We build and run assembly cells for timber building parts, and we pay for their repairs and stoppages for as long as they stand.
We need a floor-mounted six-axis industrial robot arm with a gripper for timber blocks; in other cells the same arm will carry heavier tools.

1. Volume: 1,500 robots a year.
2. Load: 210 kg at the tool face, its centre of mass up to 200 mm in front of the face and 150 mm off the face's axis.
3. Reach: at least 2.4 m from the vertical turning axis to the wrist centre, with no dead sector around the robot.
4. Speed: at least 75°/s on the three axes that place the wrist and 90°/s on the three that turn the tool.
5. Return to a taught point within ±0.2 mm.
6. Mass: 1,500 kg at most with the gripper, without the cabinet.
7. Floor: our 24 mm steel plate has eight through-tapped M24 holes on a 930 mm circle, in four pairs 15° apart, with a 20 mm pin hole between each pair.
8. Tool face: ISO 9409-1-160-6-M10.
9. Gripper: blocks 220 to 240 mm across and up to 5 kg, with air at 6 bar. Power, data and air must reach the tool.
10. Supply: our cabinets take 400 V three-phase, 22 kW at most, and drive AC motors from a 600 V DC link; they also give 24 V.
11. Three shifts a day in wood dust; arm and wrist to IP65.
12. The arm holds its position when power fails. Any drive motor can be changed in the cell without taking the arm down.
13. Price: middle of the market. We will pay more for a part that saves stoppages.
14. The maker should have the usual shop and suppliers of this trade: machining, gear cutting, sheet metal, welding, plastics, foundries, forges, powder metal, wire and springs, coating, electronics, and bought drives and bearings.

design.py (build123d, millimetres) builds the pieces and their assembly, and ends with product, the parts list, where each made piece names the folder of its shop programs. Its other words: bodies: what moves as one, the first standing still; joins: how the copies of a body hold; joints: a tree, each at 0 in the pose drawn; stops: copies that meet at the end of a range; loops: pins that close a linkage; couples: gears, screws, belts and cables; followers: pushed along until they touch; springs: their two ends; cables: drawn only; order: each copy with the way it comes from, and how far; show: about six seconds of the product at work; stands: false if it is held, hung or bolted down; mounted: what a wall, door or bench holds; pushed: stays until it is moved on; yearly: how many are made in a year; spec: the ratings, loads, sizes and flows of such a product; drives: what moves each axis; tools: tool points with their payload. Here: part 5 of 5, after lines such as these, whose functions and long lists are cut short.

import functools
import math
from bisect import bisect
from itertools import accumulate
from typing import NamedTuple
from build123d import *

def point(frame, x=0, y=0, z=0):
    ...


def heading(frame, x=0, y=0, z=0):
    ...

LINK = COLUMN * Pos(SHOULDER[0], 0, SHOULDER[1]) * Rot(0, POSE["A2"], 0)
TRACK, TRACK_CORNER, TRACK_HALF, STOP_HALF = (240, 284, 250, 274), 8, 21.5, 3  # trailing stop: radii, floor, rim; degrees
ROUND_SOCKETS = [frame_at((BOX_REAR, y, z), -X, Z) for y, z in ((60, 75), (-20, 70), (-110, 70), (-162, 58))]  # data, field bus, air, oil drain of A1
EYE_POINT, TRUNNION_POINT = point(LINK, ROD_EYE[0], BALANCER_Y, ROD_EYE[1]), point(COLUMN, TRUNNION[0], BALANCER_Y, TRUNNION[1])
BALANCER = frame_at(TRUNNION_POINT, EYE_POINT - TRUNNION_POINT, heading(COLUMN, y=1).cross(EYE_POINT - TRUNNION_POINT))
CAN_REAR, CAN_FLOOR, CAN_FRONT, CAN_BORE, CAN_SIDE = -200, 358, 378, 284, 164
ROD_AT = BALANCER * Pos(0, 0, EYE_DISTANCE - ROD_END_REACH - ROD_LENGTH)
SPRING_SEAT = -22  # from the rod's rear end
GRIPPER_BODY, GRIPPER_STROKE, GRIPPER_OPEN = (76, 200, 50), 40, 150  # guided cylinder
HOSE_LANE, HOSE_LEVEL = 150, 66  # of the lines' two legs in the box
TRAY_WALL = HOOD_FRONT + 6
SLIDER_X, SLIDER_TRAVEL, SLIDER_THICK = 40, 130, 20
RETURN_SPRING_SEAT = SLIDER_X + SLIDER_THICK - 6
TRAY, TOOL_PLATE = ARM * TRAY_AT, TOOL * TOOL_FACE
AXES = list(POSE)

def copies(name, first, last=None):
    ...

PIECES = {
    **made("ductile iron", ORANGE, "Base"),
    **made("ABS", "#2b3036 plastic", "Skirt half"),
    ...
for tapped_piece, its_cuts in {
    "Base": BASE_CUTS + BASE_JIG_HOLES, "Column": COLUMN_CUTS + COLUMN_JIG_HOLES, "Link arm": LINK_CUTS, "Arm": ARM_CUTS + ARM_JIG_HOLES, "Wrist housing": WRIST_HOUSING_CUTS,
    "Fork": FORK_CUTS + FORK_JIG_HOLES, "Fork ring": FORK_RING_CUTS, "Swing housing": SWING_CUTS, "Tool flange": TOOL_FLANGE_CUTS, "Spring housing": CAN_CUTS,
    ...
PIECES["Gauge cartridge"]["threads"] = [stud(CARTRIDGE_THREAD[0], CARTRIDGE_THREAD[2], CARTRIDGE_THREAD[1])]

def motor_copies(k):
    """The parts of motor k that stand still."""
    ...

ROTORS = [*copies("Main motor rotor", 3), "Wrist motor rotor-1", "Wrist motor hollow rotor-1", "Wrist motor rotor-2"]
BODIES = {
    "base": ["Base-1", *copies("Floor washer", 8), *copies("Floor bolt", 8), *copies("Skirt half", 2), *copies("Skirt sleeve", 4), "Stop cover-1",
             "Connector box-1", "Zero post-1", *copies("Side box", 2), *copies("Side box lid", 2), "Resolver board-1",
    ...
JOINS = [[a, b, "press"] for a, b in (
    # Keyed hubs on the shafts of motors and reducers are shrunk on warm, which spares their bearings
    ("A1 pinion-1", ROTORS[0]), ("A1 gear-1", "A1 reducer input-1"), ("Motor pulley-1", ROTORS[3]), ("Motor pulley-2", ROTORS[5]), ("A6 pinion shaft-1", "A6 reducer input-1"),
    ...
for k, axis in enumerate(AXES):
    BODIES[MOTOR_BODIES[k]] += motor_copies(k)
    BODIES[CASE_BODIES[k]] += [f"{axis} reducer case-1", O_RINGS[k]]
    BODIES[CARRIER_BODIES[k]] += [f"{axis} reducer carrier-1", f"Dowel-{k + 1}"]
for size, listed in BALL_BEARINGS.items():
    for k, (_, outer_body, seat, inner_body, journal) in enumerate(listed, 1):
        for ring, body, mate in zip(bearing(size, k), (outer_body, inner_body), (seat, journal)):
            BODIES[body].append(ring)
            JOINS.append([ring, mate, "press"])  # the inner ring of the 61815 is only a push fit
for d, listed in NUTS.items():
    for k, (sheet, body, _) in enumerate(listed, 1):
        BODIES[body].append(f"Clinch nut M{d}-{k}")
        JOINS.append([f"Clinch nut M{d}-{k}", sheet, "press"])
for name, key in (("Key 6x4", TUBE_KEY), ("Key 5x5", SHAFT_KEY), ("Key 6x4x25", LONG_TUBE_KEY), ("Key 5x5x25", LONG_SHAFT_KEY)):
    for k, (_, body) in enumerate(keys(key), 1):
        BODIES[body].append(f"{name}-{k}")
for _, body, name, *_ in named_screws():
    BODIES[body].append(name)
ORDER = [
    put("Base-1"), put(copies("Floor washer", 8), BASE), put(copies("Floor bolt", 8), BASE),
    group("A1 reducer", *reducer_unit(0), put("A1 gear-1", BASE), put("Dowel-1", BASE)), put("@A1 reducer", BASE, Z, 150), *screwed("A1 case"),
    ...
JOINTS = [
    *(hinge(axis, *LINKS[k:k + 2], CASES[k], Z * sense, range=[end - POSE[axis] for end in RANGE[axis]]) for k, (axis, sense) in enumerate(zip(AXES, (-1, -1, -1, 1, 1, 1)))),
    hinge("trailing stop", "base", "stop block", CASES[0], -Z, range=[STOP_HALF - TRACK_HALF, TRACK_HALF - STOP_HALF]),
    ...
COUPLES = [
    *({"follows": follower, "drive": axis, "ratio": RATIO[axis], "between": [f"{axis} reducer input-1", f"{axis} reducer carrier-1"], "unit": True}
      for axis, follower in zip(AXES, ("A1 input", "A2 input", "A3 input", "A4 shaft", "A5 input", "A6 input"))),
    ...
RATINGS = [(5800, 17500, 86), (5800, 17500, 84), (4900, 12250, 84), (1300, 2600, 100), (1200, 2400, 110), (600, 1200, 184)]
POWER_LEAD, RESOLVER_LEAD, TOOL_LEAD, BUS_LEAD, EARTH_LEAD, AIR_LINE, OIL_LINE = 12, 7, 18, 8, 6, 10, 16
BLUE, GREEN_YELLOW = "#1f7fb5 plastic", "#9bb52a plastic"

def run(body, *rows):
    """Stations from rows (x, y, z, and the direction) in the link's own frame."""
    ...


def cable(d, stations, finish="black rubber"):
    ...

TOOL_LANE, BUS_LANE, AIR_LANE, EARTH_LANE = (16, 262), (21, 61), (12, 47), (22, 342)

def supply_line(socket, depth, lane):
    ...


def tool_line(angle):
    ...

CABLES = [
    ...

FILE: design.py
    cable(AIR_LINE, [*supply_line(ROUND_SOCKETS[2], 12, AIR_LANE), *run("arm", (375, 220, 0, 1, 5, -9), (385, 290, -150, -2, 1, -10), (320, 295, -190, -10, 0, 3), (245, 290, -160, -1, 0, 0),
                                                                  (200, 245, -110, 0, -4, 10), (228, 232, 32, 0, 0, 1))], BLUE),
    *(cable(AIR_LINE, [*run("arm", (228, 262 + s * 14, 80, 0, 0, 1), (285, 260 + s * 14, 140, 10, 0, 4), (325, 248 + s * 12, 190, 0, -2, 10)), *tool_line(s * 60),
                       *run("flange", (290, s * 22, 80, -10, 0, 0), (60, s * 30, 45, -1, 0, 0), (-40, s * 60, 40, -1, 0, 0))], BLUE) for s in (1, -1)),
]
product = {
    "name": "Six-axis industrial robot, 210 kg",
    "yearly": 1500,
    "pieces": PIECES,
    "bodies": BODIES,
    "joins": JOINS,
    "joints": JOINTS,
    "couples": COUPLES,
    "loops": [{"between": ["spring rod", "link arm"], "at": EYE_POINT, "axis": heading(LINK, y=1)}],
    "followers": [{"joint": "trailing stop", "between": ["Stop block-1", "Dog buffer-1"], "pushed": True}],
    "stops": [*({"joint": "hose return", "at": end, "between": ["Hose slider-1", "Retraction tray-1"]} for end in (0, SLIDER_TRAVEL)),
              *({"joint": "trailing stop", "at": s * (TRACK_HALF - STOP_HALF), "between": ["Stop block-1", "Stop cover-1"]} for s in (-1, 1))],
    "springs": [*({"copy": name, "from": ["spring rod", point(ROD_AT, z=SPRING_SEAT)], "to": ["spring housing", point(BALANCER, z=CAN_FLOOR)]} for name in ("Outer spring-1", "Inner spring-1")),
                {"copy": "Return spring-1", "from": ["hose slider", point(TRAY, RETURN_SPRING_SEAT, -HOSE_LANE, HOSE_LEVEL)], "to": ["arm", point(TRAY, TRAY_WALL, -HOSE_LANE, HOSE_LEVEL)]}],
    # The motor of A6 turns with A5 as well as with A4
    "drives": [*({"joint": axis, "by": [motor_copies(k)[1], ROTORS[k]], "rated": rated, "peak": peak, "speed": speed, "brake": True, **({"with": "A4"} if k > 3 else {})}
                 for k, (axis, (rated, peak, speed)) in enumerate(zip(AXES, RATINGS))),
               {"joint": "grip", "by": ["Gripper cylinder-1", "Gripper slide-1"], "rated": 410, "peak": 480, "speed": 200}],
    "tools": [{"on": "Tool flange-1", "at": TOOL_PLATE.position, "payload_kg": 210}],
    # Supply, all from the cabinet, whose two-channel stop circuit cuts the drives and drops the brakes:
    #   600 V DC link, six servo drives: 64 A peak for each of A1 to A3, 32 A for each of A4 to A6; by the motor connector and the terminal block
    #   24 V, 8 A for the six brakes: two cores in each motor's power lead
    #   24 V, 0.5 A for the resolver board, by the data connector, with its RS-485 line
    #   24 V, 4 A, field bus and air at 6 bar for junction box, valve and gripper: by the tool connector, the bus connector and the air coupling, then through the hose
    #   protective earth, 10 mm2, from the motor connector to screws of their own in the connector box, the base and the interface plate
    # Each power lead earths its motor, and with it the column or the arm; the earth strap of the link arm is left out
    # The peaks last under a second; plugs and leads are sized for the standstill currents, 21 A and 11 A.
    # Each resolver, with its motor's winding sensor, has a lead of its own to one of the board's six inputs.
    # Power and resolver leads run together in the harness, from the base to the column's well and on to the arm.
    "cables": CABLES,
    "order": ORDER,
    "show": [{"move": {"A1": -50, "A2": 75, "A3": -12, "A5": 19}, "seconds": 1.6},
             {"move": {"grip": GRIPPER_STROKE}, "seconds": 0.4},
             {"move": {"A1": 0, "A2": 35, "A3": -5, "A4": 40, "A5": 30, "A6": -40}, "seconds": 1.2},
             {"move": {"A1": 45, "A2": 62, "A3": -18, "A4": 0, "A5": 38, "A6": 45}, "seconds": 1.2},
             {"move": {"grip": 0}, "seconds": 0.4},
             {"move": dict.fromkeys(AXES, 0), "seconds": 1.4}],
    "stands": False,
    "mounted": ["Base-1", *copies("Floor bolt", 8)],
    "spec": {"grams": 1302000, "volts": 400, "watts": 22000, "mates": [["Tool flange-1", "PCD 160"]]},
}
